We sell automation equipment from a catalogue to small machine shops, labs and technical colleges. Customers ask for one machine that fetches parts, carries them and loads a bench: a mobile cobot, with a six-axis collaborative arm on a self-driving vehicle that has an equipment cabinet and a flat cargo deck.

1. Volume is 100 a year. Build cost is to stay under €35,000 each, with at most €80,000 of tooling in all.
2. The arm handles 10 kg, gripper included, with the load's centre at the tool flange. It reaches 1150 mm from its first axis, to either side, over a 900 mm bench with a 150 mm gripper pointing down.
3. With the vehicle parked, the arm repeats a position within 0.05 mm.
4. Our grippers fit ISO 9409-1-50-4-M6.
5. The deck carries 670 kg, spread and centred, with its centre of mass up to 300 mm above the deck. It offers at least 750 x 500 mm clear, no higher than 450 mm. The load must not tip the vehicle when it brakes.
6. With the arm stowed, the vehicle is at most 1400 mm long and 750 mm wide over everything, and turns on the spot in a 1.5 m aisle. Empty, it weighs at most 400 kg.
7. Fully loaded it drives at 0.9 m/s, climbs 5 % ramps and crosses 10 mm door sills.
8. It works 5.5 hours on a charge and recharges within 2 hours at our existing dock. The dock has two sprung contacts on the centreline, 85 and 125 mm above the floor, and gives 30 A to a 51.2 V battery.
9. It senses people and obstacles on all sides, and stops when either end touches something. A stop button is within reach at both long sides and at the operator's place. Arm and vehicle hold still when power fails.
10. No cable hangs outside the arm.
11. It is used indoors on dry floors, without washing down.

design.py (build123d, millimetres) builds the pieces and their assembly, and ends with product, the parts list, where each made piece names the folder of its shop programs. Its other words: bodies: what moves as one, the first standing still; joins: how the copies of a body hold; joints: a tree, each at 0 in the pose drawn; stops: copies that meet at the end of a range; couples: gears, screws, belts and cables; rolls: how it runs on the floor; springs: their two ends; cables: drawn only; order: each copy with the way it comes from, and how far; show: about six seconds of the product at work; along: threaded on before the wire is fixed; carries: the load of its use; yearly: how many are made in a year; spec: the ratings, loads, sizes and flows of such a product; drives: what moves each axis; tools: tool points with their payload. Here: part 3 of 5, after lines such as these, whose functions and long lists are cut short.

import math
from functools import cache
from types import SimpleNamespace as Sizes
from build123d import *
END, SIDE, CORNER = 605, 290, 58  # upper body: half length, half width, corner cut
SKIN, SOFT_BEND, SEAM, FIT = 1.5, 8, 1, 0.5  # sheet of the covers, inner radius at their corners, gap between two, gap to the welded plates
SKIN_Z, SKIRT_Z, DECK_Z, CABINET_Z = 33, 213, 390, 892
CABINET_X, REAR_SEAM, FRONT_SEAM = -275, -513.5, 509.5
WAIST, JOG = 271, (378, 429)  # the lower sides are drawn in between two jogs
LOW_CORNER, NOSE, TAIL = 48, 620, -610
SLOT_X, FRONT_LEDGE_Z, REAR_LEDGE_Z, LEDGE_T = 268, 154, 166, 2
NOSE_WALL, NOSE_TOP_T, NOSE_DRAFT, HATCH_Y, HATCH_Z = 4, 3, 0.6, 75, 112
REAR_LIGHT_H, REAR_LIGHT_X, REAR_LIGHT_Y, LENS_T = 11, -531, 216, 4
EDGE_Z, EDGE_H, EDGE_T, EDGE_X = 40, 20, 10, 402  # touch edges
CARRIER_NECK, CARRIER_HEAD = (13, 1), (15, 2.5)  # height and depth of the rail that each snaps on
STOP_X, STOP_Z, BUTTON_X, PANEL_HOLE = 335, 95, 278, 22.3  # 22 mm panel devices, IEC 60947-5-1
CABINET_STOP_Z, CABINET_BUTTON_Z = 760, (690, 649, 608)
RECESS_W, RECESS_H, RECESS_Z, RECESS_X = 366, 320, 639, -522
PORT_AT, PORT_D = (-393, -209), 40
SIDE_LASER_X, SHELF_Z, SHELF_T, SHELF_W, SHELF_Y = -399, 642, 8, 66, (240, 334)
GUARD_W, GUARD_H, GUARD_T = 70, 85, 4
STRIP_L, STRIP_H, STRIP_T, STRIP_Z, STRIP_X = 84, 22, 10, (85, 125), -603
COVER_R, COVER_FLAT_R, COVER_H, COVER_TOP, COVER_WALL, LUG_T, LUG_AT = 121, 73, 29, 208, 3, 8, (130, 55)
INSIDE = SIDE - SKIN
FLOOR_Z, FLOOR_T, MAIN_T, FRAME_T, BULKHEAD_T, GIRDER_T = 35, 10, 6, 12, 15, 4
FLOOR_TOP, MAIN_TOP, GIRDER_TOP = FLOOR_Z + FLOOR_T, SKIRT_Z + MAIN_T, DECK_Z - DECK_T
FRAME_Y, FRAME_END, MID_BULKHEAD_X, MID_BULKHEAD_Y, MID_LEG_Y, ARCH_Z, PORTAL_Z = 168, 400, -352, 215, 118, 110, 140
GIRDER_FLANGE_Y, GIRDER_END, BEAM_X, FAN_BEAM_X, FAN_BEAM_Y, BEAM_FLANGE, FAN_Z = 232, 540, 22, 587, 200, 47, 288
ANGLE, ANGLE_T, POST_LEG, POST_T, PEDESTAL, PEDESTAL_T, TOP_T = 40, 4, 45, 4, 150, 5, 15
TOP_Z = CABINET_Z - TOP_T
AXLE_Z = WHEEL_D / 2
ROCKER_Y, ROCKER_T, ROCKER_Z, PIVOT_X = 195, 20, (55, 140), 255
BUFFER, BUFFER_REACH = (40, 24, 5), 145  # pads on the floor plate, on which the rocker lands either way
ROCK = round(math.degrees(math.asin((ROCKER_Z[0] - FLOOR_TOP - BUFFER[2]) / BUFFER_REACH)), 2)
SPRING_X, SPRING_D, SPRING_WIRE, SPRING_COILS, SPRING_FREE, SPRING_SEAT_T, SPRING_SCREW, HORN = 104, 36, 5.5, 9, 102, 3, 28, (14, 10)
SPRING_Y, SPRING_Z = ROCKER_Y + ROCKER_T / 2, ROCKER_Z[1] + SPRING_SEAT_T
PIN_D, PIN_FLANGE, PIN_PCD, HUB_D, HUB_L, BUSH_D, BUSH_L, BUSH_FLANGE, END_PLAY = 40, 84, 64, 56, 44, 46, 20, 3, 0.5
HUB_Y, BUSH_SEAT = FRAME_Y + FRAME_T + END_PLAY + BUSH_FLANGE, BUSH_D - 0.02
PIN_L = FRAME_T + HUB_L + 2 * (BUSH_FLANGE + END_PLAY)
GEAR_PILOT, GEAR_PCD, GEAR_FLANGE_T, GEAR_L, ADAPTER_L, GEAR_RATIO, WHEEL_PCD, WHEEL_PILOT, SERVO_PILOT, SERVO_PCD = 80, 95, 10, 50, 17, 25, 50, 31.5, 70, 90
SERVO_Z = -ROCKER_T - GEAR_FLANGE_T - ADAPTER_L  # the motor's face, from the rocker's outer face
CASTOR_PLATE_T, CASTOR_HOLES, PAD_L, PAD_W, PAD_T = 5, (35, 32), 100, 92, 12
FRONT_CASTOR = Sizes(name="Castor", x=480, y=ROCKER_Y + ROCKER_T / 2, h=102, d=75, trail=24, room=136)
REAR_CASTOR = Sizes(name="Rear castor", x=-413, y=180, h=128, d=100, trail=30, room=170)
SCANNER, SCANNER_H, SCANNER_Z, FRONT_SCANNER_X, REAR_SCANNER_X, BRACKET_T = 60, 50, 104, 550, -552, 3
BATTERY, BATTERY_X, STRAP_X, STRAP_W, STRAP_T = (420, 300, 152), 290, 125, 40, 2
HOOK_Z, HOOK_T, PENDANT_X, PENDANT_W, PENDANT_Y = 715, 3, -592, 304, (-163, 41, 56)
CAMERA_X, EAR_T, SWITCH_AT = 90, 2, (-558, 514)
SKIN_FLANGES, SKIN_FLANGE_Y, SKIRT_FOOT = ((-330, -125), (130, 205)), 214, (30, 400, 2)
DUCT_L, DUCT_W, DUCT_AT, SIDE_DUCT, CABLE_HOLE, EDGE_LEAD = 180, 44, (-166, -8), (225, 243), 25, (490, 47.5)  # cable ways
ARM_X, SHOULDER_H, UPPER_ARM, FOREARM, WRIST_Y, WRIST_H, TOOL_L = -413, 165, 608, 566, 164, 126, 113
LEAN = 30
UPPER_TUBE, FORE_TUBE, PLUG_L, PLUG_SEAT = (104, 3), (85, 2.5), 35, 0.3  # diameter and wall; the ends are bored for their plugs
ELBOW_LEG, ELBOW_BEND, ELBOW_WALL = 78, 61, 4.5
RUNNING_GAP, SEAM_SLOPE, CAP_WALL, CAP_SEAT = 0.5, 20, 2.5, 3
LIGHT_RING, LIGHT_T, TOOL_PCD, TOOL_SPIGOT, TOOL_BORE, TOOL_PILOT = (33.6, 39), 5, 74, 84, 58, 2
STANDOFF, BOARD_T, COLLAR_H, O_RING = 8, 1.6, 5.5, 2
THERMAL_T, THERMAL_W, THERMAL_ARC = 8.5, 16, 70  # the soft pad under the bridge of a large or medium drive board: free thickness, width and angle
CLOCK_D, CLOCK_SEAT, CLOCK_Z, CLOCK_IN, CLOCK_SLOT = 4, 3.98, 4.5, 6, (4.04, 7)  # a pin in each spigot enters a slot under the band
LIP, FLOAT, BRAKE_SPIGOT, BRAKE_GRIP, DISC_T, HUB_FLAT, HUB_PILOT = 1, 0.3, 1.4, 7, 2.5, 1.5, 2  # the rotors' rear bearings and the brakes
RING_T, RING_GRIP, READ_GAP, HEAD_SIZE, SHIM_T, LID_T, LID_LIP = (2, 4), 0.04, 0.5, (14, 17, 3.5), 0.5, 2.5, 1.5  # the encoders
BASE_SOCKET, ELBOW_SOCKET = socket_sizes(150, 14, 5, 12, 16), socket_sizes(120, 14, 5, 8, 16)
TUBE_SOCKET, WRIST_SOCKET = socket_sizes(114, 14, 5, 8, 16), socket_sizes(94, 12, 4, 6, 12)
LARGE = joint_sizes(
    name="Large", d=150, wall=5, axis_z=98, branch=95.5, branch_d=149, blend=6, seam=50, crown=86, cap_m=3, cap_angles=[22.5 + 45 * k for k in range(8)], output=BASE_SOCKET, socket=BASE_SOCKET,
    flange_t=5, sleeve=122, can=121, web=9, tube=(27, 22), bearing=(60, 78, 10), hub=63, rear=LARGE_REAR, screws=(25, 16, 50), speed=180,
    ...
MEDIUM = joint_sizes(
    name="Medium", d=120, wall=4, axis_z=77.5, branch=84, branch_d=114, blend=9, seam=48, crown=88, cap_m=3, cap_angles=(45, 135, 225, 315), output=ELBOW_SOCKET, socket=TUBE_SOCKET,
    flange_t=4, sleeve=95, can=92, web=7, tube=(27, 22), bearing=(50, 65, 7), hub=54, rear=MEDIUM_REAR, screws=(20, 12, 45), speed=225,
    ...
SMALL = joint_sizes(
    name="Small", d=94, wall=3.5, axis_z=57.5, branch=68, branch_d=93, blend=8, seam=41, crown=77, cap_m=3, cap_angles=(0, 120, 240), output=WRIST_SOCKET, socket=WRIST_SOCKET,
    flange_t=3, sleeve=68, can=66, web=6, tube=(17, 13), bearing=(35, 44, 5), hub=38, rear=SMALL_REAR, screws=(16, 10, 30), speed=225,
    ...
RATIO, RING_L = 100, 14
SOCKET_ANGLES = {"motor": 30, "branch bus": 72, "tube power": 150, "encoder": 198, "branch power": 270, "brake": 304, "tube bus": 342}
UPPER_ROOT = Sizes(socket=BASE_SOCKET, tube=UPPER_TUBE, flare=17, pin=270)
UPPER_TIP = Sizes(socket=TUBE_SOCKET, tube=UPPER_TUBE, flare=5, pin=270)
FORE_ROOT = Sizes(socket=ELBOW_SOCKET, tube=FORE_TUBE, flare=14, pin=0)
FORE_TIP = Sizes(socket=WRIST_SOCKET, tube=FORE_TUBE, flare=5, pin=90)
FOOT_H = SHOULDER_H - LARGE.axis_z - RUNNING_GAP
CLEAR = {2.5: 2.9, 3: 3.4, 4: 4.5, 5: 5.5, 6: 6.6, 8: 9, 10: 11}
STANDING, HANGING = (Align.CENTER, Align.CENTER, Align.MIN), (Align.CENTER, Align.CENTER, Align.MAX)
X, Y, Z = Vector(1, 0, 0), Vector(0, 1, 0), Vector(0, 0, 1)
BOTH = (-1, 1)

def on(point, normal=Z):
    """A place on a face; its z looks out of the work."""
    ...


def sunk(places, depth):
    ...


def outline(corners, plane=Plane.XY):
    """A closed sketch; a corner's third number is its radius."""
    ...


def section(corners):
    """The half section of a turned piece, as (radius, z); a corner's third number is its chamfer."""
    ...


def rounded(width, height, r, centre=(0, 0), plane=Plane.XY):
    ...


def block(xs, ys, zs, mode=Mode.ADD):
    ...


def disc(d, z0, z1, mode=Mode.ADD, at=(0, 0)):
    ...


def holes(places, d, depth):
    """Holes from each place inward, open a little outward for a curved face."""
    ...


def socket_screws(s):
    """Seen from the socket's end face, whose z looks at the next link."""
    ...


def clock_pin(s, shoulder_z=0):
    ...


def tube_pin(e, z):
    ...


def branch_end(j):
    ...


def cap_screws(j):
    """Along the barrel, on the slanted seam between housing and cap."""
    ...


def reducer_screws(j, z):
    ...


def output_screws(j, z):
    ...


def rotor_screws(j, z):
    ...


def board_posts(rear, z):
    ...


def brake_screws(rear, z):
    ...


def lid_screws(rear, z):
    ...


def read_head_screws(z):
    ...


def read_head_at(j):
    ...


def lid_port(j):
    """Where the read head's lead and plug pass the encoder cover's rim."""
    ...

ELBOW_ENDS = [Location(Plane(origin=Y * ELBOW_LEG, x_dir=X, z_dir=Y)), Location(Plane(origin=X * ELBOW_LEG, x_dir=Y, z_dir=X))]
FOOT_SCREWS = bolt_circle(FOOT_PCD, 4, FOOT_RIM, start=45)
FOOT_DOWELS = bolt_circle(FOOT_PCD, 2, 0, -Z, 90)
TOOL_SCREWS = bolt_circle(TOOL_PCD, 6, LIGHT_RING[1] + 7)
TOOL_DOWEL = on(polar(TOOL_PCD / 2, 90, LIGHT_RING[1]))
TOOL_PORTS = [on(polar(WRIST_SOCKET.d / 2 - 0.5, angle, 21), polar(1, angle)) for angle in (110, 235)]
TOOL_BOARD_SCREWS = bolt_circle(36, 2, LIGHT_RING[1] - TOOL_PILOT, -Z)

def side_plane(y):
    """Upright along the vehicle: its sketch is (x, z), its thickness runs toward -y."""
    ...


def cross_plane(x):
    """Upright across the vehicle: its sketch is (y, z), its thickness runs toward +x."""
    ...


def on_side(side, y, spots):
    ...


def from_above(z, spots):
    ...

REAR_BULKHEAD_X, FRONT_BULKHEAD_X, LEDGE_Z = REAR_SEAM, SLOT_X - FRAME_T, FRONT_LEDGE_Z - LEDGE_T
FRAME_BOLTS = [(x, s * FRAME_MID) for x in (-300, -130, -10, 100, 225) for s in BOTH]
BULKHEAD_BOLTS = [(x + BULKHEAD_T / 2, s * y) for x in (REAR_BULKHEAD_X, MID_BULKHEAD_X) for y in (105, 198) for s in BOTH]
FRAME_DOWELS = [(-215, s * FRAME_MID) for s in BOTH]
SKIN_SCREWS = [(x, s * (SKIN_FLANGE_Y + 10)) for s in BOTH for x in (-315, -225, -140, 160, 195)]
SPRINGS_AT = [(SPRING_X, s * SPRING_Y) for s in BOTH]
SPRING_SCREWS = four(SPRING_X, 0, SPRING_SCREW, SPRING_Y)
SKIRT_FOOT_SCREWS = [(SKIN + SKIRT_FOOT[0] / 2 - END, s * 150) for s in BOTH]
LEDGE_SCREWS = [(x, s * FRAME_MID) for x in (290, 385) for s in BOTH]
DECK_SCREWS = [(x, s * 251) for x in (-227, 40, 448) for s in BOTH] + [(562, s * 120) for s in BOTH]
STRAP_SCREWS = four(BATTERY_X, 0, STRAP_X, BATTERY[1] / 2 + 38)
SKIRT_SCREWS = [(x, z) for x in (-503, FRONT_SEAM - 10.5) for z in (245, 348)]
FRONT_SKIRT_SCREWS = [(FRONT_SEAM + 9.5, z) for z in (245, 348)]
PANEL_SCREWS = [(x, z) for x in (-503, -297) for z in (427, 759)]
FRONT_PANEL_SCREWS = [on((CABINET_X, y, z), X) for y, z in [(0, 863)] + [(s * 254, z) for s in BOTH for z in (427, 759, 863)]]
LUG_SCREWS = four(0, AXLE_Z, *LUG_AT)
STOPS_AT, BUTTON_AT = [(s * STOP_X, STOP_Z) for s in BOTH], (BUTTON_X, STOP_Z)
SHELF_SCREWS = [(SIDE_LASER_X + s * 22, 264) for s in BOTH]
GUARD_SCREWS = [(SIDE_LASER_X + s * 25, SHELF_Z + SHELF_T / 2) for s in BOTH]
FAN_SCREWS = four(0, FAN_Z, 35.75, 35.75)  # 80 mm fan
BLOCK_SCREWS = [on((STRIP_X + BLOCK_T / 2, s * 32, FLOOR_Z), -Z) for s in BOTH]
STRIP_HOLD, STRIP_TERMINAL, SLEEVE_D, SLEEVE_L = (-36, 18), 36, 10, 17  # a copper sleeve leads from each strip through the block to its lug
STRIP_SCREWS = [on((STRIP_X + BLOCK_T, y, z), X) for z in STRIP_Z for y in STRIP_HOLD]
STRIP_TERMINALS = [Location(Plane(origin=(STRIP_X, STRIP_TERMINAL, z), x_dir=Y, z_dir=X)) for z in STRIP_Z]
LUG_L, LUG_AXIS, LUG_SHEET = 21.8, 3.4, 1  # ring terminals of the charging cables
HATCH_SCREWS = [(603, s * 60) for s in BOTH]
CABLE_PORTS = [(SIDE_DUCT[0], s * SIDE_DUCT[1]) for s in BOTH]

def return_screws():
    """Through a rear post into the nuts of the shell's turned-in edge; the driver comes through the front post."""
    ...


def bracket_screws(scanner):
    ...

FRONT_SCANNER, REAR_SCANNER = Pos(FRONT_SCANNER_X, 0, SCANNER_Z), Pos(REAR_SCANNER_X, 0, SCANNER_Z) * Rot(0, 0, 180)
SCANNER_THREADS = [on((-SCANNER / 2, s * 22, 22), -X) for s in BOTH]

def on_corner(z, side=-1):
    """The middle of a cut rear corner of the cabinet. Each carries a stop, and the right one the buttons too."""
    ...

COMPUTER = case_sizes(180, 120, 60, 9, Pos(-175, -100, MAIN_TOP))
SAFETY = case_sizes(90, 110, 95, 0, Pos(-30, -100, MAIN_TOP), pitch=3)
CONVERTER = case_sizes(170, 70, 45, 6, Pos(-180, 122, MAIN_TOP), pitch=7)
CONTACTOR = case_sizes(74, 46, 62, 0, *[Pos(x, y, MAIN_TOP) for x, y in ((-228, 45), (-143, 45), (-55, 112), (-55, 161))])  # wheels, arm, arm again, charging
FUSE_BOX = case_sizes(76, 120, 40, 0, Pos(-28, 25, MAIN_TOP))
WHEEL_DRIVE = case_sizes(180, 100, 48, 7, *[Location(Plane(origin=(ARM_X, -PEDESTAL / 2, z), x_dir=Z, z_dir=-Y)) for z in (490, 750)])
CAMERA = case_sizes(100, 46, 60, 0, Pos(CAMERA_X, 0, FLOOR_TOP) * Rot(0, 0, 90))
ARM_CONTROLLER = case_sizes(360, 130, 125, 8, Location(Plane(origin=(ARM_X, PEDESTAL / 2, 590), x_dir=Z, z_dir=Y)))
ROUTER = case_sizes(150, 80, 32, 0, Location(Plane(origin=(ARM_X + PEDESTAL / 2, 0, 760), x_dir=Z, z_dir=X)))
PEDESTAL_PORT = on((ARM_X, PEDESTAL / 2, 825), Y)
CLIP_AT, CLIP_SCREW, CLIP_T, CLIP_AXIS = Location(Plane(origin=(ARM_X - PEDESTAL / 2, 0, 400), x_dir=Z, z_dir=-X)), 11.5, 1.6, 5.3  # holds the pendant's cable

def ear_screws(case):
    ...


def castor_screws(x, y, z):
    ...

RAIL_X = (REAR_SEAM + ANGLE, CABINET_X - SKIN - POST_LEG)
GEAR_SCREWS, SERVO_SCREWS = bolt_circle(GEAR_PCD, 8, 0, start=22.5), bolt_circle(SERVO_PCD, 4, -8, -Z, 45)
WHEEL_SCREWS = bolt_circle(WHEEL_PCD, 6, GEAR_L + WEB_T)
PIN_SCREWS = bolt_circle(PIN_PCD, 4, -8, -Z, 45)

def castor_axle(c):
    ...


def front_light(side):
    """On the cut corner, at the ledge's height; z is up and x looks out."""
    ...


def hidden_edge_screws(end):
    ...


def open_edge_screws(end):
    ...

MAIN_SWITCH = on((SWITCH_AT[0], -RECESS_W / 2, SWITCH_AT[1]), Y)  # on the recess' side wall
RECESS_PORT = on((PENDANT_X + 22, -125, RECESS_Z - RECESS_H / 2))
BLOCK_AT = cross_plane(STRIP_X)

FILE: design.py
def make_grommet():
    with BuildPart() as grommet:
        revolve(section([(4, 2, 0.4), (8, 2, 0.8), (8, 0), (6, 0), (6, -SKIN), (6.8, -SKIN), (5.4, -SKIN - 3), (4, -SKIN - 3, 0.4)]), Axis.Z)
    return grommet.part


def make_cable_bush():
    r = CABLE_HOLE / 2
    with BuildPart() as bush:
        revolve(section([(r - 2.5, 2, 0.8), (r + 3, 2, 0.8), (r + 3, 0), (r + 0.3, 0), (r + 0.3, -9, 1), (r - 2.5, -9, 0.8)]), Axis.Z)
    return bush.part


def make_duct_lining():
    with BuildPart() as lining:
        extrude(rounded(DUCT_L + 6, DUCT_W + 6, 15), 1.5)
        extrude(rounded(DUCT_L, DUCT_W, 12), -MAIN_T - 2)
        extrude(rounded(DUCT_L - 3, DUCT_W - 3, 10.5), MAIN_T + 2, both=True, mode=Mode.SUBTRACT)
    return lining.part


def make_cable_clip():
    with BuildPart() as clip:
        block((0, CLIP_SCREW + 6), (-6, 6), (0, CLIP_T))
        with Locations(on(Z * CLIP_AXIS, Y)):
            Cylinder(CLIP_AXIS - 0.1, 14.4)
            Cylinder(3, 14.4, mode=Mode.SUBTRACT)
        holes([on((CLIP_SCREW, 0, CLIP_T))], 5.3, CLIP_T)
    return clip.part


def make_cable_lug():
    with BuildPart() as lug:
        disc(10, 0, LUG_SHEET)
        block((0, 10), (-2.4, 2.4), (0, LUG_SHEET))
        with Locations(on((LUG_L, 0, LUG_AXIS), X)):
            Cylinder(3.35, 13.5, align=HANGING)
        holes([on(Z * LUG_SHEET)], 5.3, LUG_SHEET)
    return lug.part


def make_case(case):
    """A bought electrical unit on two ears, with its terminal strip along the top."""
    half, top = case.length / 2 - 14, case.height - 8
    with BuildPart() as unit:
        extrude(rounded(case.length, case.width, 3), EAR_T)
        extrude(rounded(2 * half, case.width, 3), top)
        block((half - 16, half - 4), (6 - case.width / 2, case.width / 2 - 6), (top, case.height))
        if case.fins:
            with Locations((-12, 0, top)):
                with GridLocations(0, (case.width - 12) / (case.fins - 1), 1, case.fins):
                    Box(2 * half - 36, 3, 8, align=STANDING)
        holes(ear_screws(case), CLEAR[5], EAR_T)
    return unit.part


def make_battery():
    length, width, height = BATTERY
    with BuildPart() as pack:
        extrude(rounded(width, height, 3, (0, height / 2), Plane.YZ), length / 2, both=True)
        for s in BOTH:  # seats of the straps
            block((s * STRAP_X - STRAP_W / 2 - 0.2, s * STRAP_X + STRAP_W / 2 + 0.2), (-width, width), (height - 2, height), Mode.SUBTRACT)
            block((s * STRAP_X - STRAP_W / 2 - 0.2, s * STRAP_X + STRAP_W / 2 + 0.2), (width / 2 - 2, width), (height - 5, height), Mode.SUBTRACT)
            block((s * STRAP_X - STRAP_W / 2 - 0.2, s * STRAP_X + STRAP_W / 2 + 0.2), (-width, 2 - width / 2), (height - 5, height), Mode.SUBTRACT)
        block((-length / 2 - 10, -length / 2), (60, 135), (80, 112))  # plug
        for s in BOTH:  # a handle on each long side
            with BuildSketch(Plane.XY.offset(height - 20)):
                with Locations((0, s * width / 2)):
                    RectangleRounded(136, 96, 20)
                    RectangleRounded(112, 72, 8, mode=Mode.SUBTRACT)
            extrude(amount=16)
    return pack.part


def make_fan():
    with BuildPart() as fan:
        extrude(rounded(80, 80, 4), 25)
        disc(76, 0, 25, Mode.SUBTRACT)
        disc(32, 1, 24)
        with PolarLocations(26, 7):
            with Locations(Pos(0, 0, 12.5) * Rot(35, 0, 0)):
                Box(22, 22, 1.2)
        with PolarLocations(27, 4, start_angle=45):
            with Locations((0, 0, 1)):
                Box(26, 3, 2, align=STANDING)
        holes(from_above(25, [(y, z - FAN_Z) for y, z in FAN_SCREWS]), CLEAR[4], 25)
    return fan.part


# The teach pendant faces +z; x runs to its right and y up, from the underside of its handle.
PENDANT_AT = Location(Plane(origin=(PENDANT_X, 0, HOOK_Z), x_dir=-Y, z_dir=-X))
PENDANT_BACK, PENDANT_CABLE = PENDANT_X - RECESS_X, on((125, PENDANT_Y[0] - 18, -22), -Y)
PENDANT_STOP, PENDANT_KEYS = (120, 33), [(119, -16 - 19.5 * k) for k in range(7)]
SCREEN = (214, 162, 1, (-21, -59))


def make_pendant():
    half, (low, high, peak) = PENDANT_W / 2, PENDANT_Y
    with BuildPart() as case:
        extrude(outline([(-half, low, 14), (half, low, 14), (half, peak, 14), (48, peak, 10), (28, high, 10), (-half, high, 14)]), -40)
        fillet(case.edges().group_by(Axis.Z)[0] + case.edges().group_by(Axis.Z)[-1], 4)
        extrude(rounded(*SCREEN), -1, mode=Mode.SUBTRACT)
        for s in BOTH:  # grips, and the handle between them
            extrude(rounded(44, 125, 18, (s * 88, -42), Plane.XY.offset(-40)), PENDANT_BACK + 40)
        block((-88, 88), (0, 18), (PENDANT_BACK + 7, PENDANT_BACK + 18))
        with Locations(PENDANT_CABLE):
            Cylinder(8, 26, align=HANGING)  # cable sleeve
        for x in (58, 86):  # mode and power switches
            disc(18, 0, 6, at=(x, 40))
    return case.part


def make_pendant_screen():
    with BuildPart() as screen:
        extrude(rounded(*SCREEN), -1)
    return screen.part


def make_pendant_key():
    with BuildPart() as key:
        with BuildSketch():
            SlotOverall(34, 13)
        extrude(amount=1.2)
    return key.part


def make_pendant_collar():
    with BuildPart() as collar:
        disc(42, 0, 3)
    return collar.part


def make_pendant_stop():
    with BuildPart() as head:
        revolve(outline([(0, 3), (12, 3), (12, 9), (16, 9), (16, 20, 3), (0, 21)], Plane.XZ), Axis.Z)
    return head.part


# ================================================================ where each copy stands, on which body, and how it gets there
PLACES, BODIES, JOINS, JOINTS, COUPLES, DRIVES = {}, {"chassis": []}, [], [], [], []


def put(name, body, *places):
    """Enters copies of a piece, and gives their names."""
    first = len(PLACES.setdefault(name, []))
    PLACES[name] += places
    names = [f"{name}-{first + k + 1}" for k in range(len(places))]
    BODIES.setdefault(body, []).extend(names)
    return names


def xyz(vector):
    return [round(v, 4) + 0.0 for v in vector]


def up(place):
    return Plane(place).z_dir


def step(names, way=None, travel=None):
    return {"put": names, "from": xyz(way), "travel": travel} if way else {"put": names}


def group(name, steps, way=None, travel=None):
    return [{"group": name, "steps": steps}, step(["@" + name], way, travel)]


def fasten(name, body, places, travel=60, way=1):
    """Steps for screws and the like, which come in along their own axes."""
    steps = {}
    for copy, place in zip(put(name, body, *places), places):
        steps.setdefault(tuple(xyz(up(place) * way)), []).append(copy)
    return [step(names, Vector(along), travel) for along, names in steps.items()]


def join(kind, first, *others):
    JOINS.extend([a, b, kind] for a in first for names in others for b in names)


def hinge(name, parent, child, at, axis, **more):
    JOINTS.append({"name": name, "type": "hinge", "on": parent, "moves": child, "at": xyz(at), "axis": xyz(axis), **more})


def at_all(frame, places):
    return [frame * place for place in places]


def barrel(mouth, inward, branch):
    return Location(Plane(origin=mouth, x_dir=branch.cross(inward), z_dir=inward))


# ---------------------------------------------------------------- the arm's six joints
UPPER_WAY = Vector(-math.sin(math.radians(LEAN)), 0, math.cos(math.radians(LEAN)))
UPPER_Y, FORE_Y = LARGE.branch + RUNNING_GAP + LARGE.axis_z, WRIST_Y - WRIST_H
SHOULDER = Vector(ARM_X, 0, CABINET_Z + SHOULDER_H)
ELBOW = SHOULDER + UPPER_WAY * UPPER_ARM + Y * FORE_Y
WRIST = ELBOW + X * FOREARM + Y * WRIST_H
FOOT_AT = Pos(ARM_X, 0, CABINET_Z)
BARRELS = {1: barrel(SHOULDER - Z * LARGE.axis_z, Z, Y),
           2: barrel(SHOULDER + Y * (UPPER_Y - LARGE.axis_z), Y, UPPER_WAY),
           3: barrel(ELBOW + Y * (ELBOW_LEG + RUNNING_GAP), Y, -UPPER_WAY),
           4: barrel(ELBOW + X * FOREARM + Y * SMALL.axis_z, -Y, -X),
           5: barrel(WRIST + Z * SMALL.axis_z, -Z, -Y),
           6: barrel(WRIST + Z * WRIST_H + X * SMALL.axis_z, -X, -Z)}
SIZE = {1: LARGE, 2: LARGE, 3: MEDIUM, 4: SMALL, 5: SMALL, 6: SMALL}
BRANCHES = {n: BARRELS[n] * branch_end(SIZE[n]) for n in SIZE}
TOOL_AT = BARRELS[6] * Pos(0, 0, -RUNNING_GAP) * Rot(180, 0, 0)
OUTPUT_SOCKETS = {1: FOOT_AT * Pos(0, 0, FOOT_H), 2: BRANCHES[1], 3: Pos(ELBOW) * ELBOW_ENDS[0], 4: BRANCHES[5], 5: BRANCHES[6], 6: TOOL_AT * Rot(180, 0, 0)}
# The link that carries each joint's housing, and the one that its output is screwed to
LINKS = {1: ("shoulder", "chassis"), 2: ("upper arm", "shoulder"), 3: ("upper arm", "forearm"), 4: ("forearm", "wrist 1"), 5: ("wrist 1", "wrist 2"), 6: ("wrist 2", "tool")}
RANGES = {1: [-360, 360], 2: [LEAN - 360, LEAN + 360], 3: [-160 - 90 - LEAN, 160 - 90 - LEAN], 4: [-360, 360], 5: [-360, 360], 6: [-360, 360]}
AXES = {1: Z, 2: Y, 3: Y, 4: Y, 5: Z, 6: X}


def dowel(length, body, place, depth, piece):
    """A clocking pin, pressed so deep into a piece."""
    steps = fasten(f"Dowel {CLOCK_D}x{length}", body, sunk([place], depth), 15)
    join("press", piece, steps[0]["put"])
    return steps


def joint_module(n):
    """Builds joint n in its casting, and gives the step that does so. Its zero, from the pin in its spigot to the slot in its branch, is measured once and kept on its board."""
    j, here, (link, other), tag = SIZE[n], BARRELS[n], LINKS[n], f"J{n}"
    out, spin, inward, rear, g = OUTPUT_SOCKETS[n] * Pos(0, 0, RUNNING_GAP), f"{tag} rotor", up(here), j.rear, j.gear
    at_bearing, at_lid, at_head = here * Pos(0, 0, j.bearing_z), here * Pos(0, 0, j.lid_z), here * read_head_at(j)

    def one(piece, body=link, at=here):
        return put(f"{j.name} {piece}", body, at)

    can, race, inner_race = one("motor housing"), one("bearing outer ring", link, at_bearing), one("bearing inner ring", spin, at_bearing)
    stator, windings, shaft, rotor, hub = one("stator"), one("windings"), one("rotor shaft", spin), one("rotor", spin), one("brake hub", spin)
    brake, lined, lid = one("brake"), one("brake disc", spin, here * Pos(0, 0, j.rear_z + 2)), one("encoder cover")
    case, output, inlet = one("reducer housing"), one("reducer output", other, out), one("reducer input", spin)
    flange, tube, seal = one("output flange", other, out), one("cable tube", other, out), one("O ring", other, out * Pos(0, 0, 2.75))
    motor_ring, output_ring = one("motor encoder ring", spin, here * Pos(0, 0, j.track_z)), one("output encoder ring", other, out * Pos(0, 0, j.track_z))
    tube_race, tube_inner_race = put(f"Tube bearing {rear.bearing[0]} outer ring", link, at_lid), put(f"Tube bearing {rear.bearing[0]} inner ring", other, at_lid)
    port = here * lid_port(j)
    bush = put("Lead bush", link, port)
    pad = [] if j is SMALL else one("thermal pad", link, at_lid * Pos(0, 0, LID_T) * Rot(0, 0, SOCKET_ANGLES["motor"] - THERMAL_ARC / 2))
    join("press", lid, bush)
    join("glue", can, stator), join("glue", rotor, shaft), join("glue", tube, flange), join("glue", pad, lid)
    join("press", hub, inner_race, motor_ring), join("press", tube, output_ring), join("press", lid, tube_race)  # light fits, which a puller undoes
    steps = [
        step(one("joint housing")),
        *group(f"{tag} motor", [step(can), step(stator + windings, -inward, 100)], -inward, 130),
        *group(f"{tag} gear", [step(case + output + inlet), *group(f"{tag} magnets", [step(shaft), step(rotor, inward, 50)], inward, 20)], -inward, 130),
        *fasten(f"Cap screw M{g.m}x{j.screws[0]}", link, at_all(here, reducer_screws(j, g.seat - g.t))),
        *group(f"{tag} hub", [step(hub), step(race + inner_race, -inward, 20)], inward, 120),
        *fasten(f"Cap screw M{g.in_m}x{j.screws[2]}", spin, at_all(here, rotor_screws(j, j.web_z)), 140),
        step(brake + lined, inward, 100), *fasten("Cap screw M3x12", link, at_all(here, brake_screws(rear, j.rear_z + BRAKE_GRIP)), 100),
        step(motor_ring, inward, 100),
        *group(f"{tag} output", [step(flange), step(tube, inward, 20), *dowel(10, other, out * clock_pin(j.output, -RUNNING_GAP), CLOCK_IN, flange), {"put": seal, "in_place": "opened"}], -inward, 170),
        *fasten(f"Cap screw M{g.out_m}x{j.screws[1]}", other, at_all(out, output_screws(j, -j.web)), 40),
        step(output_ring, inward, 100),
        *group(f"{tag} sensors", [step(lid), step(tube_race + tube_inner_race, -inward, 20), step(put("Head shim", link, at_head), -inward, 15), step(one("read head", link, at_head), -inward, 15),
                                  *fasten("Cap screw M2.5x6", link, at_all(at_head, read_head_screws(SHIM_T + LID_T)), 20), step(bush, up(port), 15)], inward, 100),
        *fasten("Sunk screw M3x16", link, at_all(at_lid, lid_screws(rear, LID_T)), 100),
        *fasten(f"Standoff M3x{STANDOFF}", link, at_all(at_lid, board_posts(rear, LID_T)), 100),
        *([step(pad, inward, 100)] if pad else []),
        step(one("drive board", link, here * Pos(0, 0, j.board_z)), inward, 90),
        *fasten("Cap screw M3x6", link, at_all(here, board_posts(rear, j.board_z + BOARD_T)), 90)]
    parent, child = (other, link) if n < 3 else (link, other)
    hinge(tag, parent, child, here.position, AXES[n], range=RANGES[n])
    hinge(spin, link, spin, here.position, AXES[n])
    COUPLES.append({"follows": spin, "drive": tag, "ratio": RATIO if n < 3 else -RATIO, "between": inlet + output, "unit": True})
    DRIVES.append({"joint": tag, "by": stator + rotor, "rated": g.rated, "peak": g.peak, "speed": j.speed, "brake": True})
    return {"group": tag, "steps": steps}


def close_socket(s, end, link):
    """The radial screws of a socket, and the band over them."""
    # A band waits on the barrel beside its groove, and is rolled into it after the screws
    return [*fasten(f"Sunk screw M{s.m}x{s.length}", link, at_all(end, socket_screws(s)), 30), {"put": put(f"Band {s.d}", link, end * Pos(0, 0, -s.band)), "in_place": "opened"}]

def link_tube(name, link, root, start, tip, end):
    tube, steps = put(f"{name} tube", link, start * Pos(0, 0, root.flare)), []
    for word, e, at, way in (("root", root, start, -up(start)), ("tip", tip, end, up(start))):
        fitting = put(f"{name} {word}", link, at)
        join("glue", tube, fitting)
        steps += [step(fitting, way, 60), *dowel(6, link, at * tube_pin(e, e.flare + PLUG_L / 2), 6.1, fitting), *dowel(10, link, at * clock_pin(e.socket), CLOCK_IN, fitting)]
    return group(name, [step(tube), *steps], up(start), 40)


def add_joint(n, way):
    return [joint_module(n), step([f"@J{n}"], way, 40)]


def close_joint(n):
    j, here, link = SIZE[n], BARRELS[n], LINKS[n][0]
    return [step(put(f"{j.name} cap", link, here), up(here), 70),
            *fasten(f"Cap screw M{j.cap_m}x{2 * j.cap_m + 4}", link, at_all(here, sunk(cap_screws(j), -CAP_SEAT)))]


def tool_end():
    in_slot = TOOL_AT * Pos(0, 0, LIGHT_RING[0])
    body, lamps, ring = put("Tool body", "tool", TOOL_AT), put("Tool lamps", "tool", in_slot), put("Light ring", "tool", in_slot)
    join("glue", body, lamps, ring)
    module = TOOL_AT * Pos(0, 0, LIGHT_RING[1] - TOOL_PILOT) * Rot(180, 0, 0)
    flange = [step(put("Tool flange", "tool", TOOL_AT)), step(put("Tool module", "tool", module), -X, 20), *fasten("Cap screw M3x10", "tool", at_all(TOOL_AT, sunk(TOOL_BOARD_SCREWS, -4)))]
    ports = at_all(TOOL_AT, TOOL_PORTS)
    return group("tool end", [step(body), *fasten("Teach button", "tool", ports[:1], 30), *fasten("Tool socket", "tool", ports[1:], 30), step(lamps, X, 20), step(ring, X, 20),
                              *dowel(10, "tool", TOOL_AT * TOOL_DOWEL, CLOCK_IN, body), *group("flange", flange, X, 30), *fasten("Sunk screw M4x14", "tool", at_all(TOOL_AT, TOOL_SCREWS))], X, 40)


def arm_steps():
    elbow_out = Pos(ELBOW) * ELBOW_ENDS[1]
    dowels = put("Dowel 8x24", "chassis", *[FOOT_AT * Pos(place.position - Z * TOP_T) for place in FOOT_DOWELS])
    join("press", ["Top plate-1"], dowels)
    return [
        step(dowels, Z, 40), step(put("Foot", "chassis", FOOT_AT), Z, 40), *fasten("Cap screw M8x25", "chassis", at_all(FOOT_AT, FOOT_SCREWS), 90),
        *add_joint(1, Z), *close_socket(BASE_SOCKET, OUTPUT_SOCKETS[1], "chassis"),
        *add_joint(2, Y), *close_socket(BASE_SOCKET, BRANCHES[1], "shoulder"),
        *link_tube("Upper arm", "upper arm", UPPER_ROOT, BRANCHES[2], UPPER_TIP, BRANCHES[3]), *close_socket(BASE_SOCKET, BRANCHES[2], "upper arm"),
        *add_joint(3, UPPER_WAY), *close_socket(TUBE_SOCKET, BRANCHES[3], "upper arm"),
        step(put("Elbow", "forearm", Pos(ELBOW)), -Y, 40), *close_socket(ELBOW_SOCKET, OUTPUT_SOCKETS[3], "forearm"),
        *link_tube("Forearm", "forearm", FORE_ROOT, elbow_out, FORE_TIP, BRANCHES[4]), *close_socket(ELBOW_SOCKET, elbow_out, "forearm"),
        *add_joint(4, X), *close_socket(WRIST_SOCKET, BRANCHES[4], "forearm"),
        *add_joint(5, Y), *close_socket(WRIST_SOCKET, BRANCHES[5], "wrist 1"),
        *add_joint(6, Z), *close_socket(WRIST_SOCKET, BRANCHES[6], "wrist 2"),
        *tool_end(), *close_socket(WRIST_SOCKET, OUTPUT_SOCKETS[6], "tool"),
        *[s for n in SIZE for s in close_joint(n)]]


# ---------------------------------------------------------------- the vehicle
HERE = Location()
HAND = {-1: "Right", 1: "Left"}
WHEELS, STOPS, SPRINGS = [], [], []
LUGS_AT = sunk(STRIP_TERMINALS, -SLEEVE_L)


def fixed(name, *places):
    return put(name, "chassis", *(places or [HERE]))


def screws(name, places, travel=60):
    return fasten(name, "chassis", places, travel)


def outward(side, x, y, z):
    return Location(Plane(origin=(x, side * y, z), x_dir=X, z_dir=side * Y))


def plate_at(side, y, t):
    """An upright plate whose inner face is y from the middle."""
    return side_plane(y + t if side > 0 else -y)


def lower_chassis():
    floor, rear, bridge = fixed("Floor plate", Pos(0, 0, FLOOR_Z)), fixed("Rear bulkhead", cross_plane(REAR_BULKHEAD_X)), fixed("Castor bridge", Pos(0, 0, REAR_CASTOR.h))
    middle, front = fixed("Middle bulkhead", cross_plane(MID_BULKHEAD_X)), fixed("Front bulkhead", cross_plane(FRONT_BULKHEAD_X))
    frames = fixed("Inner frame", *[plate_at(s, FRAME_Y, FRAME_T) for s in BOTH])
    join("weld", floor, rear, middle, frames), join("weld", bridge, rear, middle), join("weld", frames, middle, front)  # MAG fillets; the pins' seats and the top edges are machined afterwards
    return [step(floor), *group("castor box", [step(rear), step(bridge, X, 30), step(middle, X, 30)], Z, 200), step(frames, Z, 200), step(front, Z, 200)]


def castor(name, parent, c, side):
    at = Pos(c.x, side * c.y, c.h)
    parts = put(f"{c.name} plate", parent, at) + put(f"{c.name} fork", f"{name} fork", at) + put(f"{c.name} wheel", f"{name} castor", at * on(castor_axle(c), Y))
    hinge(f"{name} swivel", parent, f"{name} fork", at.position, Z)
    hinge(f"{name} castor", f"{name} fork", f"{name} castor", at.position + castor_axle(c), Y)
    WHEELS.append([f"{name} castor", parts[2]])
    return [step(parts, -Z, c.h + 20), *fasten("Cap screw M8x16", parent, castor_screws(c.x, side * c.y, c.h - CASTOR_PLATE_T), c.h + 10)]


def rocker(side):
    hand, out = HAND[side].lower(), side * Y
    body, wheel, spin = f"{hand} rocker", f"{hand} wheel", f"{hand} motor"
    gear, hub_at, pin_at = outward(side, 0, ROCKER_Y + ROCKER_T, AXLE_Z), outward(side, PIVOT_X, HUB_Y, AXLE_Z), outward(side, PIVOT_X, FRAME_Y, AXLE_Z)
    servo = gear * Pos(0, 0, SERVO_Z)
    beam, pad = put("Rocker", body, plate_at(side, ROCKER_Y, ROCKER_T)), put("Castor pad", body, Pos(FRONT_CASTOR.x, side * FRONT_CASTOR.y, FRONT_CASTOR.h))
    hub, bushes = put("Rocker hub", body, hub_at), put("Bush", body, hub_at * Pos(0, 0, -BUSH_FLANGE) * Rot(180, 0, 0), hub_at * Pos(0, 0, HUB_L + BUSH_FLANGE))
    case, output, sun = put("Wheel gearbox", body, gear), put("Wheel gearbox output", wheel, gear), put("Wheel gearbox input", spin, gear)
    motor, rotor = put("Wheel motor", body, servo), put("Wheel motor rotor", spin, servo)
    rim, tyre, seat = put("Wheel hub", wheel, gear), put("Tyre", wheel, gear), put("Spring seat", body, Pos(SPRING_X, side * SPRING_Y, ROCKER_Z[1]))
    buffers = fixed("Buffer", *[Pos(PIVOT_X + s * (BUFFER_REACH - BUFFER[0] / 2), side * SPRING_Y, FLOOR_TOP) for s in BOTH])
    join("weld", beam, pad, seat, hub)  # MAG fillets: the hub has one of 4 all round on each side, the pad one of 6 along each side on top, and none under the neck
    join("press", hub, bushes), join("glue", tyre, rim), join("glue", buffers, ["Floor plate-1"])
    join("glue", sun, rotor)  # the key carries the torque; demountable retaining compound keeps the seat from fretting
    hinge(body, "chassis", body, pin_at.position, Y, range=[-ROCK, ROCK], holds_by="load")  # the floor sets it, under wheel and castor
    hinge(wheel, body, wheel, gear.position, Y)
    hinge(spin, body, spin, gear.position, Y)
    STOPS.extend({"joint": body, "at": s * ROCK, "between": beam + [buffer]} for s, buffer in zip(BOTH, buffers))
    COUPLES.append({"follows": spin, "drive": wheel, "ratio": GEAR_RATIO, "between": sun + output, "unit": True})
    DRIVES.append({"joint": wheel, "by": motor + rotor, "rated": 50, "peak": 100, "speed": 605, "brake": True})
    WHEELS.append([wheel, tyre[0]])
    unit = [step(beam), step(pad, -Z, 30), step(seat, Z, 30), step(hub, out, 60), step(bushes[:1], -out, 40), step(bushes[1:], out, 40),
            step(case + output + sun, -out, 90), *fasten("Cap screw M6x30", body, at_all(gear, GEAR_SCREWS)),
            step(motor + rotor, -out, 60), *fasten("Cap screw M5x20", body, at_all(servo, SERVO_SCREWS), 180),
            *group(wheel, [step(rim), step(tyre, out, 60)], out, 60), *fasten("Cap screw M8x20", wheel, at_all(gear, WHEEL_SCREWS))]
    return [step(buffers, Z, 30), step(fixed("Pivot pin", pin_at), -out, 90), *screws("Cap screw M8x20", at_all(pin_at, PIN_SCREWS), 40),
            *group(body, unit, out, 300), step(fixed("Pin washer", pin_at * Pos(0, 0, PIN_L)), out, 60), *screws("Cap screw M8x20", [pin_at * Pos(0, 0, PIN_L + 5)], 80),
            *castor(f"front {hand}", body, FRONT_CASTOR, side), *castor(f"rear {hand}", "chassis", REAR_CASTOR, side)]


def traction_springs():
    """They drop through the main plate on the rockers' horns."""
    springs = fixed("Traction spring", *[Pos(*spot, SPRING_Z) for spot in SPRINGS_AT])
    for spring, spot, hand in zip(springs, SPRINGS_AT, HAND.values()):
        SPRINGS.append({"copy": spring, "from": [f"{hand.lower()} rocker", [*spot, SPRING_Z]], "to": ["chassis", [*spot, MAIN_TOP]]})
    return [step(springs, Z, 110), step(fixed("Spring cap", *[Pos(*spot, MAIN_TOP) for spot in SPRINGS_AT]), Z, 60), *screws("Hex bolt M6x40", from_above(MAIN_TOP + MAIN_T, SPRING_SCREWS), 200)]


def mount(name, case, way=Z, travel=200):
    return [step(fixed(name, *case.places), way, travel), *screws("Cap screw M5x8", [at * place for at in case.places for place in ear_screws(case)], travel)]


def scanner(at):
    return fixed("Scanner base", at) + fixed("Scanner head", at)


def end_scanner(name, at):
    held = [step(fixed("Scanner bracket", at)), step(scanner(at), Plane(at).x_dir, 60), *screws("Cap screw M4x10", at_all(at, sunk(SCANNER_THREADS, -BRACKET_T)))]
    return [*group(name, held, Z, 180), *screws("Cap screw M5x12", bracket_screws(at), 180)]


def charging_contacts():
    """Strip, sleeve and lug are clamped metal on metal under a spring washer; the block only carries the strips."""
    strips, on_lugs = fixed("Charging strip", *[BLOCK_AT * Pos(0, z) for z in STRIP_Z]), sunk(LUGS_AT, -LUG_SHEET)
    built = [step(fixed("Strip block", BLOCK_AT)), step(strips, -X, 20), *screws("Brass screw M4x20", STRIP_SCREWS), step(fixed("Terminal sleeve", *STRIP_TERMINALS), X, 30),
             step(fixed("Cable lug", *LUGS_AT), X, 20), step(fixed("Washer M5", *on_lugs), X, 20), step(fixed("Spring washer M5", *sunk(on_lugs, -1)), X, 20),
             *screws("Brass screw M5x25", sunk(on_lugs, -1.5))]
    return [*group("contacts", built, -X, 60), *screws("Sunk screw M5x25", BLOCK_SCREWS)]


def stop_button(at):
    return [step(fixed("Stop body", at) + fixed("Stop head", at), up(at), 60), step(fixed("Stop nut", at), -up(at), 50)]


def lit_button(colour, at):
    return [step(fixed(f"{colour} button", at) + fixed(f"{colour} button lamp", at), up(at), 50), step(fixed("Button nut", at), -up(at), 40)]


def clinch(sheet, places, m=4, t=SKIN):
    """Nuts pressed into the back of a sheet; the places lie on its front."""
    steps = screws(f"Clinch nut M{m}", [place * Pos(0, 0, -t) * Rot(180, 0, 0) for place in places], 10)
    join("press", sheet, *[s["put"] for s in steps])
    return steps


def side_skin(side):
    skin, lugs = fixed(f"{HAND[side]} skin"), on_side(side, WAIST, LUG_SCREWS)
    fitted = [step(skin), *clinch(skin, [p for p in lugs if p.position.Z > AXLE_Z] + from_above(SKIRT_Z, [p for p in SKIN_SCREWS if p[1] * side > 0])),
              *[s for at in on_side(side, WAIST, STOPS_AT) for s in stop_button(at)], *lit_button("Blue", on_side(side, WAIST, [BUTTON_AT])[0])]
    cover = Location(Plane(origin=(0, side * WAIST, AXLE_Z), x_dir=-side * X, z_dir=side * Y))
    return [*group(f"{HAND[side]} side", fitted, side * Y, 90), step(fixed("Wheel cover", cover), side * Y, 40), *screws("Button screw M4x12", sunk(lugs, 2.5 - LUG_T))]


def lamp(lens, at):
    strip = fixed("Lamp strip", at)
    join("glue", strip, lens)
    return step(strip, up(at), 15)


def end_covers():
    cover, ledge = fixed("Rear cover"), fixed("Rear ledge", Pos(0, 0, REAR_LEDGE_Z - LEDGE_T))
    join("weld", cover, ledge)  # TIG tacks from inside
    nose = fixed("Nose")
    rear, front, light_z = [step(cover), step(ledge, Z, 20)], [step(nose)], REAR_LEDGE_Z - LEDGE_T - REAR_LIGHT_H / 2
    for side in BOTH:
        out = Vector(-1, side, 0).normalized()
        lens = fixed("Rear lens", Pos(0, 0, light_z) * Rot(90 + 90 * side, 0, 0))
        join("glue", lens, ledge)
        middle = Vector(TAIL + LOW_CORNER / 2, side * (SIDE - LOW_CORNER / 2), light_z) - out * LENS_T
        rear += [step(lens, out, 30), lamp(lens, Location(Plane(origin=middle, x_dir=out.cross(Z), z_dir=-out)))]
        light = front_light(side)
        lens = fixed("Front lens", light)
        join("glue", lens, nose)
        front += [step(lens, Plane(light).x_dir, 40), lamp(lens, light * Location(Plane(origin=(-NOSE_WALL, 0, -42), x_dir=Z, z_dir=-X)))]
    front += [step(fixed("Hatch"), Z, 50), *screws("Tapping screw", from_above(FRONT_LEDGE_Z, HATCH_SCREWS))]
    steps = [*group("tail", rear, -X, 120), *group("nose", front, X, 140)]
    steps += [step(fixed("Front ledge", Pos(0, 0, LEDGE_Z)), Z, 80), *screws("Button screw M4x10", from_above(FRONT_LEDGE_Z, LEDGE_SCREWS))]
    for end, name in ((1, "Front"), (-1, "Rear")):
        carrier, edge, t = fixed(f"{name} edge carrier", Pos(0, 0, EDGE_Z)), fixed(f"{name} touch edge", Pos(0, 0, EDGE_Z)), CARRIER_HEAD[1]
        steps += [step(carrier, end * X, 250), *screws("Sunk screw M4x14", sunk(hidden_edge_screws(end), -t)), *screws("Button screw M4x12", sunk(open_edge_screws(end), -t)),
                  {"put": edge, "in_place": "opened"}]
    return steps


def upper_frame():
    plate, tube, top = fixed("Main plate", Pos(0, 0, SKIRT_Z)), fixed("Pedestal", Pos(ARM_X, 0, MAIN_TOP)), fixed("Top plate", Pos(0, 0, TOP_Z))
    beam, fan_beam, tab = fixed("Cross beam", Pos(BEAM_X, 0, 0)), fixed("Fan beam", Pos(FAN_BEAM_X, 0, 0)), fixed("Panel tab", cross_plane(CABINET_X - SKIN - GIRDER_T))

    def with_nuts(piece, spots, way):
        return group(piece[0], [step(piece), *clinch(piece, from_above(GIRDER_TOP, spots), 6, GIRDER_T)], way, 80)

    steps = [step(plate), step(tube, Z, 50), step(beam, Z, 50), *with_nuts(fan_beam, DECK_SCREWS[-2:], Z)]
    join("weld", plate, tube, beam, fan_beam), join("weld", top, tube, tab)  # MAG fillets, dressed flush under the covers
    for side, hand in HAND.items():
        girder, rear_post, front_post = fixed(f"{hand} girder"), fixed(f"{hand} rear post", Pos(REAR_SEAM, side * INSIDE, MAIN_TOP)), fixed(f"{hand} front post")
        rail = fixed(f"{hand} rail", Location(Plane(origin=(RAIL_X[0], side * INSIDE, SHELF_Z), x_dir=-Z, z_dir=X)))
        join("weld", girder, plate, rear_post, front_post), join("weld", rear_post, plate, top, rail), join("weld", front_post, top, rail)
        steps += with_nuts(girder, DECK_SCREWS[side > 0:-2:2], side * Y) + [step(piece, side * Y, 80) for piece in (rear_post, front_post, rail)]
    steps += [step(top, Z, 50), step(tab, X, 30)]
    dowels = fixed("Dowel 6x16", *from_above(SKIRT_Z - 10, FRAME_DOWELS))
    for frame, pin in zip(("Inner frame-1", "Inner frame-2"), dowels):
        join("press", [frame], [pin])
    return [step(dowels, Z, 30), *group("upper frame", steps, Z, 100), *screws("Cap screw M6x16", from_above(MAIN_TOP, FRAME_BOLTS), 200),
            *screws("Cap screw M8x20", from_above(MAIN_TOP, BULKHEAD_BOLTS), 40), *screws("Cap screw M4x12", from_above(MAIN_TOP, SKIN_SCREWS), 200)]


def electrics():
    fan = Location(Plane(origin=(FAN_BEAM_X - GIRDER_T, 0, FAN_Z), x_dir=Y, z_dir=-X))
    steps = [step(fixed("Fan", fan), -X, 80), *screws("Cap screw M4x30", [on(fan.position + Vector(-25, y, z - FAN_Z), -X) for y, z in FAN_SCREWS])]
    bushes, lining = fixed("Cable bush", *from_above(MAIN_TOP, CABLE_PORTS), PEDESTAL_PORT), fixed("Duct lining", Pos(*DUCT_AT, MAIN_TOP))
    join("press", ["Main plate-1"], bushes[:2]), join("press", ["Pedestal-1"], bushes[2:]), join("glue", ["Main plate-1"], lining)
    steps += [step(bushes[:2] + lining, Z, 20), step(bushes[2:], Y, 20), step(fixed("Cable clip", CLIP_AT), -X, 20), *screws("Cap screw M5x8", [CLIP_AT * Pos(CLIP_SCREW, 0, CLIP_T)])]
    for name, case in (("Computer", COMPUTER), ("Safety controller", SAFETY), ("Converter", CONVERTER), ("Contactor", CONTACTOR), ("Fuse box", FUSE_BOX)):
        steps += mount(name, case)
    for name, case in (("Arm controller", ARM_CONTROLLER), ("Wheel drive", WHEEL_DRIVE), ("Router", ROUTER)):
        steps += mount(name, case, X, 260)
    steps += [step(fixed("Battery", Pos(BATTERY_X, 0, MAIN_TOP)), Z, 200), step(fixed("Battery strap", *[Pos(BATTERY_X + s * STRAP_X, 0, MAIN_TOP) for s in BOTH]), Z, 200),
              *screws("Cap screw M6x8", from_above(MAIN_TOP + STRAP_T, STRAP_SCREWS), 200)]
    for side in BOTH:
        at = Location(Plane(origin=(SIDE_LASER_X, side * (SHELF_SCREWS[0][1] - 22), SHELF_Z + SHELF_T + SCANNER / 2), x_dir=Z, z_dir=side * Y))
        steps += [step(fixed("Shelf", Pos(SIDE_LASER_X, 0, SHELF_Z) * Rot(0, 0, 90 - 90 * side)), side * Y, 100), step(scanner(at), side * Y, 100),
                  {"put": fixed("Cap screw M4x20", *[on((x, side * y, SHELF_Z - ANGLE_T), -Z) for x, y in SHELF_SCREWS]), "path": [[0, 0, -70], [0, side * 120, 0]]}]
    return steps


def upper_covers():
    skirt, shell, tray, hook = fixed("Rear skirt"), fixed("Cabinet shell"), fixed("Recess", Pos(RECESS_X, 0, RECESS_Z)), fixed("Pendant hook", Pos(RECESS_X, 0, HOOK_Z))
    foot = fixed("Skirt foot", Pos(0, 0, MAIN_TOP))
    join("weld", tray, shell, hook), join("weld", skirt, foot)  # TIG, and spot welds on the hook
    fitted = [step(shell), *group("tray", [step(tray), step(hook, -X, 100)], X, 120), {"put": fixed("Main switch", MAIN_SWITCH), "path": [[0, -23, 0], [150, 0, 0]]},
              step(fixed("Stop nut", MAIN_SWITCH * Pos(0, 0, SKIN + 4)), Y, 40), *clinch(shell, sunk(return_screws(), ANGLE_T)), *[s for side in BOTH for s in stop_button(on_corner(CABINET_STOP_Z, side))],
              *[s for colour, z in zip(("Red", "Green", "Blue"), CABINET_BUTTON_Z) for s in lit_button(colour, on_corner(z))], step(fixed("Grommet", RECESS_PORT), Z, 30)]
    steps = [*group("skirt", [step(skirt), step(foot, Z, 200)], -X, 120), *screws("Cap screw M5x8", from_above(MAIN_TOP + SKIRT_FOOT[2], SKIRT_FOOT_SCREWS), 200),
             *group("shell", fitted, -X, 120), *screws("Cap screw M4x8", return_screws(), 280), step(fixed("Front skirt"), X, 120)]
    for side, hand in HAND.items():
        steps += [step(fixed("Side skirt", plate_at(side, INSIDE, SKIN)), side * Y, 30), step(fixed(f"{hand} panel"), side * Y, 70),
                  *screws("Button screw M4x6", on_side(side, SIDE, SKIRT_SCREWS + FRONT_SKIRT_SCREWS + PANEL_SCREWS)),
                  step(fixed("Guard", Pos(SIDE_LASER_X, 0, 0) * plate_at(side, SHELF_Y[1], GUARD_T)), side * Y, 20), *screws("Button screw M3x10", on_side(side, SHELF_Y[1] + GUARD_T, GUARD_SCREWS))]
    antenna = fixed("Antenna", Pos(*PORT_AT, CABINET_Z))
    join("glue", antenna, ["Top plate-1"])
    return steps + [step(fixed("Front panel", cross_plane(CABINET_X - SKIN)), Z, 520), *screws("Button screw M4x6", FRONT_PANEL_SCREWS), step(antenna, Z, 30),
                    step(fixed("Deck", Pos(0, 0, GIRDER_TOP)), X, 900), *screws("Sunk screw M6x16", from_above(DECK_Z, DECK_SCREWS))]


def pendant():
    stop = PENDANT_AT * Pos(*PENDANT_STOP)
    parts = fixed("Pendant", PENDANT_AT) + fixed("Pendant screen", PENDANT_AT) + fixed("Pendant collar", stop) + fixed("Pendant stop", stop)
    parts += fixed("Pendant key", *[PENDANT_AT * Pos(*spot) for spot in PENDANT_KEYS])
    join("rests", parts[:1], ["Pendant hook-1"])
    return [{"put": parts, "path": [[0, 0, 16], [-120, 0, 0]]}]


# The screws in joints, sockets, rockers, wheels and castors get medium thread locker, which isn't listed as a join
ORDER = [*lower_chassis(), *rocker(-1), *rocker(1), *mount("Code camera", CAMERA), *charging_contacts(),
         *end_scanner("front scanner", FRONT_SCANNER), *end_scanner("rear scanner", REAR_SCANNER), *side_skin(-1), *side_skin(1), *end_covers(),
         *upper_frame(), *traction_springs(), *electrics(), *upper_covers(), *pendant(), *arm_steps()]


# ================================================================ wiring
# 51.2 V, 100 A fused in the battery: battery, main switch, fuse box. The battery tells the computer its charge and temperatures by CAN.
# Charging, 30 A, fused 40 A: strips, contactor 4, fuse box. The safety controller closes it only while the computer finds the vehicle docked and at rest,
#   so the strips are otherwise dead.
# 51.2 V drive rail, fused 50 A: fuse box, contactor 1, both wheel drives. Each drive feeds its motor (25 A, 60 A peak) by one cable,
#   and its brake and encoder by a second; a third brings CAN and 24 V from the computer, a fourth safe torque off from the safety controller.
# 51.2 V arm rail, fused 30 A: fuse box, contactors 2 and 3 in series, arm controller, which charges the rail softly and keeps the joints' sum to 30 A.
#   From there a red and a black wire and the CAN bus run through the hollow of every joint, from drive board to drive board, and on to the tool module:
#   4 mm2 with XT60 plugs (30 A) as far as J3; behind a 15 A fuse on J3's board, 1.5 mm2 with XT30 plugs (15 A).
#   Each board feeds its motor (28 A, 43 A peak in J1 and J2; 20 A, 26 A peak in J3; 5.5 A, 9 A peak in the wrist), holds its brake open (48 V)
#   and reads its two encoder rings (3.3 V), whose head counts the turns without power.
# 24 V, 10 A: fuse box (fused 10 A), converter; computer, router, fan, the arm controller's logic and the safety controller.
#   The four scanners send their scans by Ethernet through the router to the computer; the router's antenna lies in the cabinet's top.
#   The safety controller reads the scanners' fields, both touch edges and the six stops in two channels, and the pendant's stop through
#   the arm controller; it also reads the five buttons, and lights them and the four lamps. On any stop the drives slow down at 1 m/s2;
#   then it drops contactors 1 to 3, and all eight brakes close by their springs. It resets only if every mirror contact shows its contactor open.
# Grey and green cables, and the pendant's, are sheathed, and hold all the cores of their unit.
# The wires run through the places of their plugs, which like the ties that hold the runs to the frame every 200 aren't drawn
CABLES, RED, BLACK, SHEATH, BUS, BUS_D = [], "red plastic", "black plastic", "grey plastic", "green plastic", 2.6
TAKEN = {}


def cable(d, finish, corners):
    """Straight runs between corners, given as (body, point) or as points on the chassis, and bent at a little over three diameters."""
    bodies, points = zip(*[c if isinstance(c, tuple) else ("chassis", c) for c in corners])
    ways = [(b - a).normalized() for a, b in zip(points, points[1:])]
    through = [(bodies[0], points[0], ways[0])]
    for body, point, a, b in zip(bodies[1:], points[1:], ways, ways[1:]):
        reach = max(3.1 * d * math.tan(math.radians(a.get_angle(b)) / 2), 0.5)
        through += [(body, point - a * reach, a), (body, point + b * reach, b)]
    through.append((bodies[-1], points[-1], ways[-1]))
    CABLES.append({"d": d, "finish": finish, "through": [[body, xyz(point), xyz(way)] for body, point, way in through]})


def run(start, axes="", *values):
    """Corners of a run that goes along one axis after another, each time to the next value."""
    corners = [Vector(start)]
    for axis, value in zip(axes, values):
        corners.append(Vector(*[value if name == axis else v for name, v in zip("xyz", corners[-1])]))
    return corners


def next_free(key, first, pitch):
    TAKEN[key] = TAKEN.get(key, -1) + 1
    return first + pitch * TAKEN[key]


def terminal(case, copy=0):
    """The next free terminal on a unit's strip."""
    across = next_free((id(case), copy), 9 - case.width / 2, case.pitch)
    row = 3 * (-1) ** TAKEN[id(case), copy] * (case is SAFETY)
    return (case.places[copy] * Pos(case.length / 2 - 24 + row, across, case.height)).position


def from_unit(case, copy=0):
    """From a terminal to where the cable can go up or down to the bay under the deck."""
    start, out = terminal(case, copy), up(case.places[copy])
    return [start] if out.Z > 0.5 else [start, start + out * 24]


def through_duct(corners):
    """On from a corner in the lower bay to the next free place in the main plate's duct."""
    x = next_free("duct", DUCT_AT[0] - DUCT_L / 2 + 10, 7)
    return corners + [Vector(x, DUCT_AT[1] + 9 * (-1) ** TAKEN["duct"], corners[-1].Z)]


def link(d, finish, one, other):
    """Joins two runs by a level span under the deck."""
    z = 332 + next_free("span", 0, 5.5) % 44

    def span(end, far):  # from the front it passes beside the battery, from the cabinet beside the pedestal
        beside = [far.X] if end.X > BEAM_X else [CABINET_X - 25] if end.X < ARM_X + PEDESTAL / 2 else []
        return run(end, "zx", z, *beside)[1:]

    cable(d, finish, [*one, *span(one[-1], other[-1]), *span(other[-1], one[-1])[::-1], *other[::-1]])


def power_wiring():
    plug = Vector(BATTERY_X - BATTERY[0] / 2 - 10, 0, MAIN_TOP + 102)
    studs, bus_z = [MAIN_SWITCH.position + Vector(23, -y, z) for y, z in ((32, 10), (14, -10))], MAIN_TOP + FUSE_BOX.height
    cable(7, RED, [*run(plug + Y * 128, "xy", -40, studs[0].Y), *run(studs[0], "xz", -470, plug.Z)[::-1]])
    cable(7, RED, [*run((-14, 56, bus_z), "z", 376), Vector(-60, studs[1].Y, 376), *run(studs[1], "xz", -450, 376)[::-1]])
    cable(7, BLACK, run(plug + Y * 70, "xz", -14, bus_z))
    for copy in (0, 1):
        link(5, RED, from_unit(CONTACTOR), from_unit(WHEEL_DRIVE, copy))
        link(5, BLACK, from_unit(FUSE_BOX), from_unit(WHEEL_DRIVE, copy))
    for copy in (0, 1, 3):
        link(5, RED, from_unit(FUSE_BOX), from_unit(CONTACTOR, copy))
    for copy in range(4):
        link(3, SHEATH, from_unit(SAFETY), from_unit(CONTACTOR, copy))
    link(5, RED, from_unit(CONTACTOR, 1), from_unit(CONTACTOR, 2))
    link(5, RED, from_unit(CONTACTOR, 2), from_unit(ARM_CONTROLLER))
    link(5, BLACK, from_unit(FUSE_BOX), from_unit(ARM_CONTROLLER))
    for finish in (RED, BLACK):
        link(3, finish, from_unit(FUSE_BOX), from_unit(CONVERTER))
    for finish, lug, path, end in zip((RED, BLACK), LUGS_AT, (("yxz", 78, -319, 194), ("yzxz", 90, 74, -319, 186)), (from_unit(CONTACTOR, 3), from_unit(FUSE_BOX))):
        link(5.5, finish, through_duct(run((lug * Pos(LUG_L, 0, LUG_AXIS)).position, *path)), end)
    end = terminal(COMPUTER)
    cable(4, SHEATH, [*run(plug + Y * 98, "x", 0), Vector(end.X, end.Y, plug.Z), end])
    for side, hand in HAND.items():
        for d, y, z in ((7, 55, 145), (5, 69, 155)):
            start = Vector(-50, side * y, AXLE_Z)
            link(d, SHEATH, [(f"{hand.lower()} rocker", start), *through_duct(run(start, "xz", -85, z)[1:])], from_unit(WHEEL_DRIVE, side > 0))

def signal_wiring():
    for one, other in ((CONVERTER, COMPUTER), (CONVERTER, SAFETY), (CONVERTER, ROUTER), (COMPUTER, ROUTER), (COMPUTER, ARM_CONTROLLER), (COMPUTER, SAFETY), (SAFETY, ARM_CONTROLLER)):
        link(4, SHEATH, from_unit(one), from_unit(other))
    for copy in (0, 1):
        link(4, SHEATH, from_unit(COMPUTER), from_unit(WHEEL_DRIVE, copy))
    scans = [through_duct(run(FRONT_SCANNER.position + Y * 12, "zyxz", 76, 70, 200, 176)), through_duct(run(REAR_SCANNER.position + Y * 12, "zyxz", 72, 60, -319, 204)),
             *[run((SIDE_LASER_X + 18, s * (SHELF_SCREWS[0][1] - 22), SHELF_Z + 40), "y", s * 204) for s in BOTH]]
    for corners in scans:
        link(5, BUS, corners, from_unit(ROUTER))
    end, out = from_unit(ROUTER)
    cable(2.8, BLACK, [*run((*PORT_AT, TOP_Z), "zxy", TOP_Z - 25, out.X, out.Y), out, end])
    for k, finish in enumerate((RED, BLACK)):
        end = terminal(CONVERTER)
        cable(1.6, finish, [*run((FAN_BEAM_X - 16, 40, 300 + 3 * k), "yxy", 175, end.X, end.Y), end])
    link(4, SHEATH, through_duct(run(terminal(CAMERA), "z", 170)), from_unit(COMPUTER))
    end = terminal(ARM_CONTROLLER)
    clip = CLIP_AT.position - X * CLIP_AXIS  # before it, 1.3 m of the pendant's cable hang in the cabinet, to be drawn out through the grommet
    cable(6, BLACK, [*run((PENDANT_AT * PENDANT_CABLE).position, "zyzyzyzyxyxz", 250, 125, 440, -80, 290, 85, clip.Z, -50, clip.X, end.Y + 30, end.X, end.Z), end])
    units = [through_duct(run(FRONT_SCANNER.position, "zyxz", 76, -70, 200, 182)), through_duct(run(REAR_SCANNER.position, "zyxz", 72, -64, -319, 202))]
    for k, z in enumerate((CABINET_STOP_Z, *CABINET_BUTTON_Z)):
        units.append([(on_corner(z) * Pos(0, 0, -depth)).position for depth in (32 if k else 42, 84 - 5 * k)])
    for s in BOTH:
        duct, (edge_x, edge_z) = Vector(SIDE_DUCT[0], s * SIDE_DUCT[1], 0), EDGE_LEAD
        front_lamp, rear_lamp = PLACES["Lamp strip"][s + 2] * Pos(20, 0, 2), PLACES["Lamp strip"][s + 1] * Pos(0, 0, 2)
        units += [from_unit(WHEEL_DRIVE, s > 0),
                  run((SIDE_LASER_X + 18, s * (SHELF_SCREWS[0][1] - 22), SHELF_Z + 25), "y", s * 214),
                  run((STOP_X, s * 237, STOP_Z + 10.5), "zx", 138, duct.X + 5),
                  run((BUTTON_X, s * 246, STOP_Z + 10), "zx", 128, duct.X + 6),
                  through_duct(run((-STOP_X, s * 237, STOP_Z + 10.5), "zx", 158, -270)),
                  [*run((edge_x, s * SIDE, edge_z), "yz", s * 274, 145), Vector(390, s * 250, 145), duct + Vector(-3, s * 7, 145)],
                  through_duct([*run((-edge_x, s * SIDE, edge_z), "yz", s * 274, 168), Vector(-390, s * 250, 168), Vector(-260, s * 250, 168)]),
                  [front_lamp.position, front_lamp.position + up(front_lamp) * 22, duct + Vector(-7, 0, front_lamp.position.Z)],
                  through_duct([rear_lamp.position, *run(rear_lamp.position + up(rear_lamp) * 30, "zyxz", 86, s * 96, -322, 178)])]
    for corners in units:
        link(3.2, SHEATH, corners, from_unit(SAFETY))
    link(4, SHEATH, from_unit(CONVERTER), from_unit(ARM_CONTROLLER))
    link(3.2, SHEATH, [(on_corner(CABINET_STOP_Z, 1) * Pos(0, 0, -depth)).position for depth in (42, 90)], from_unit(SAFETY))
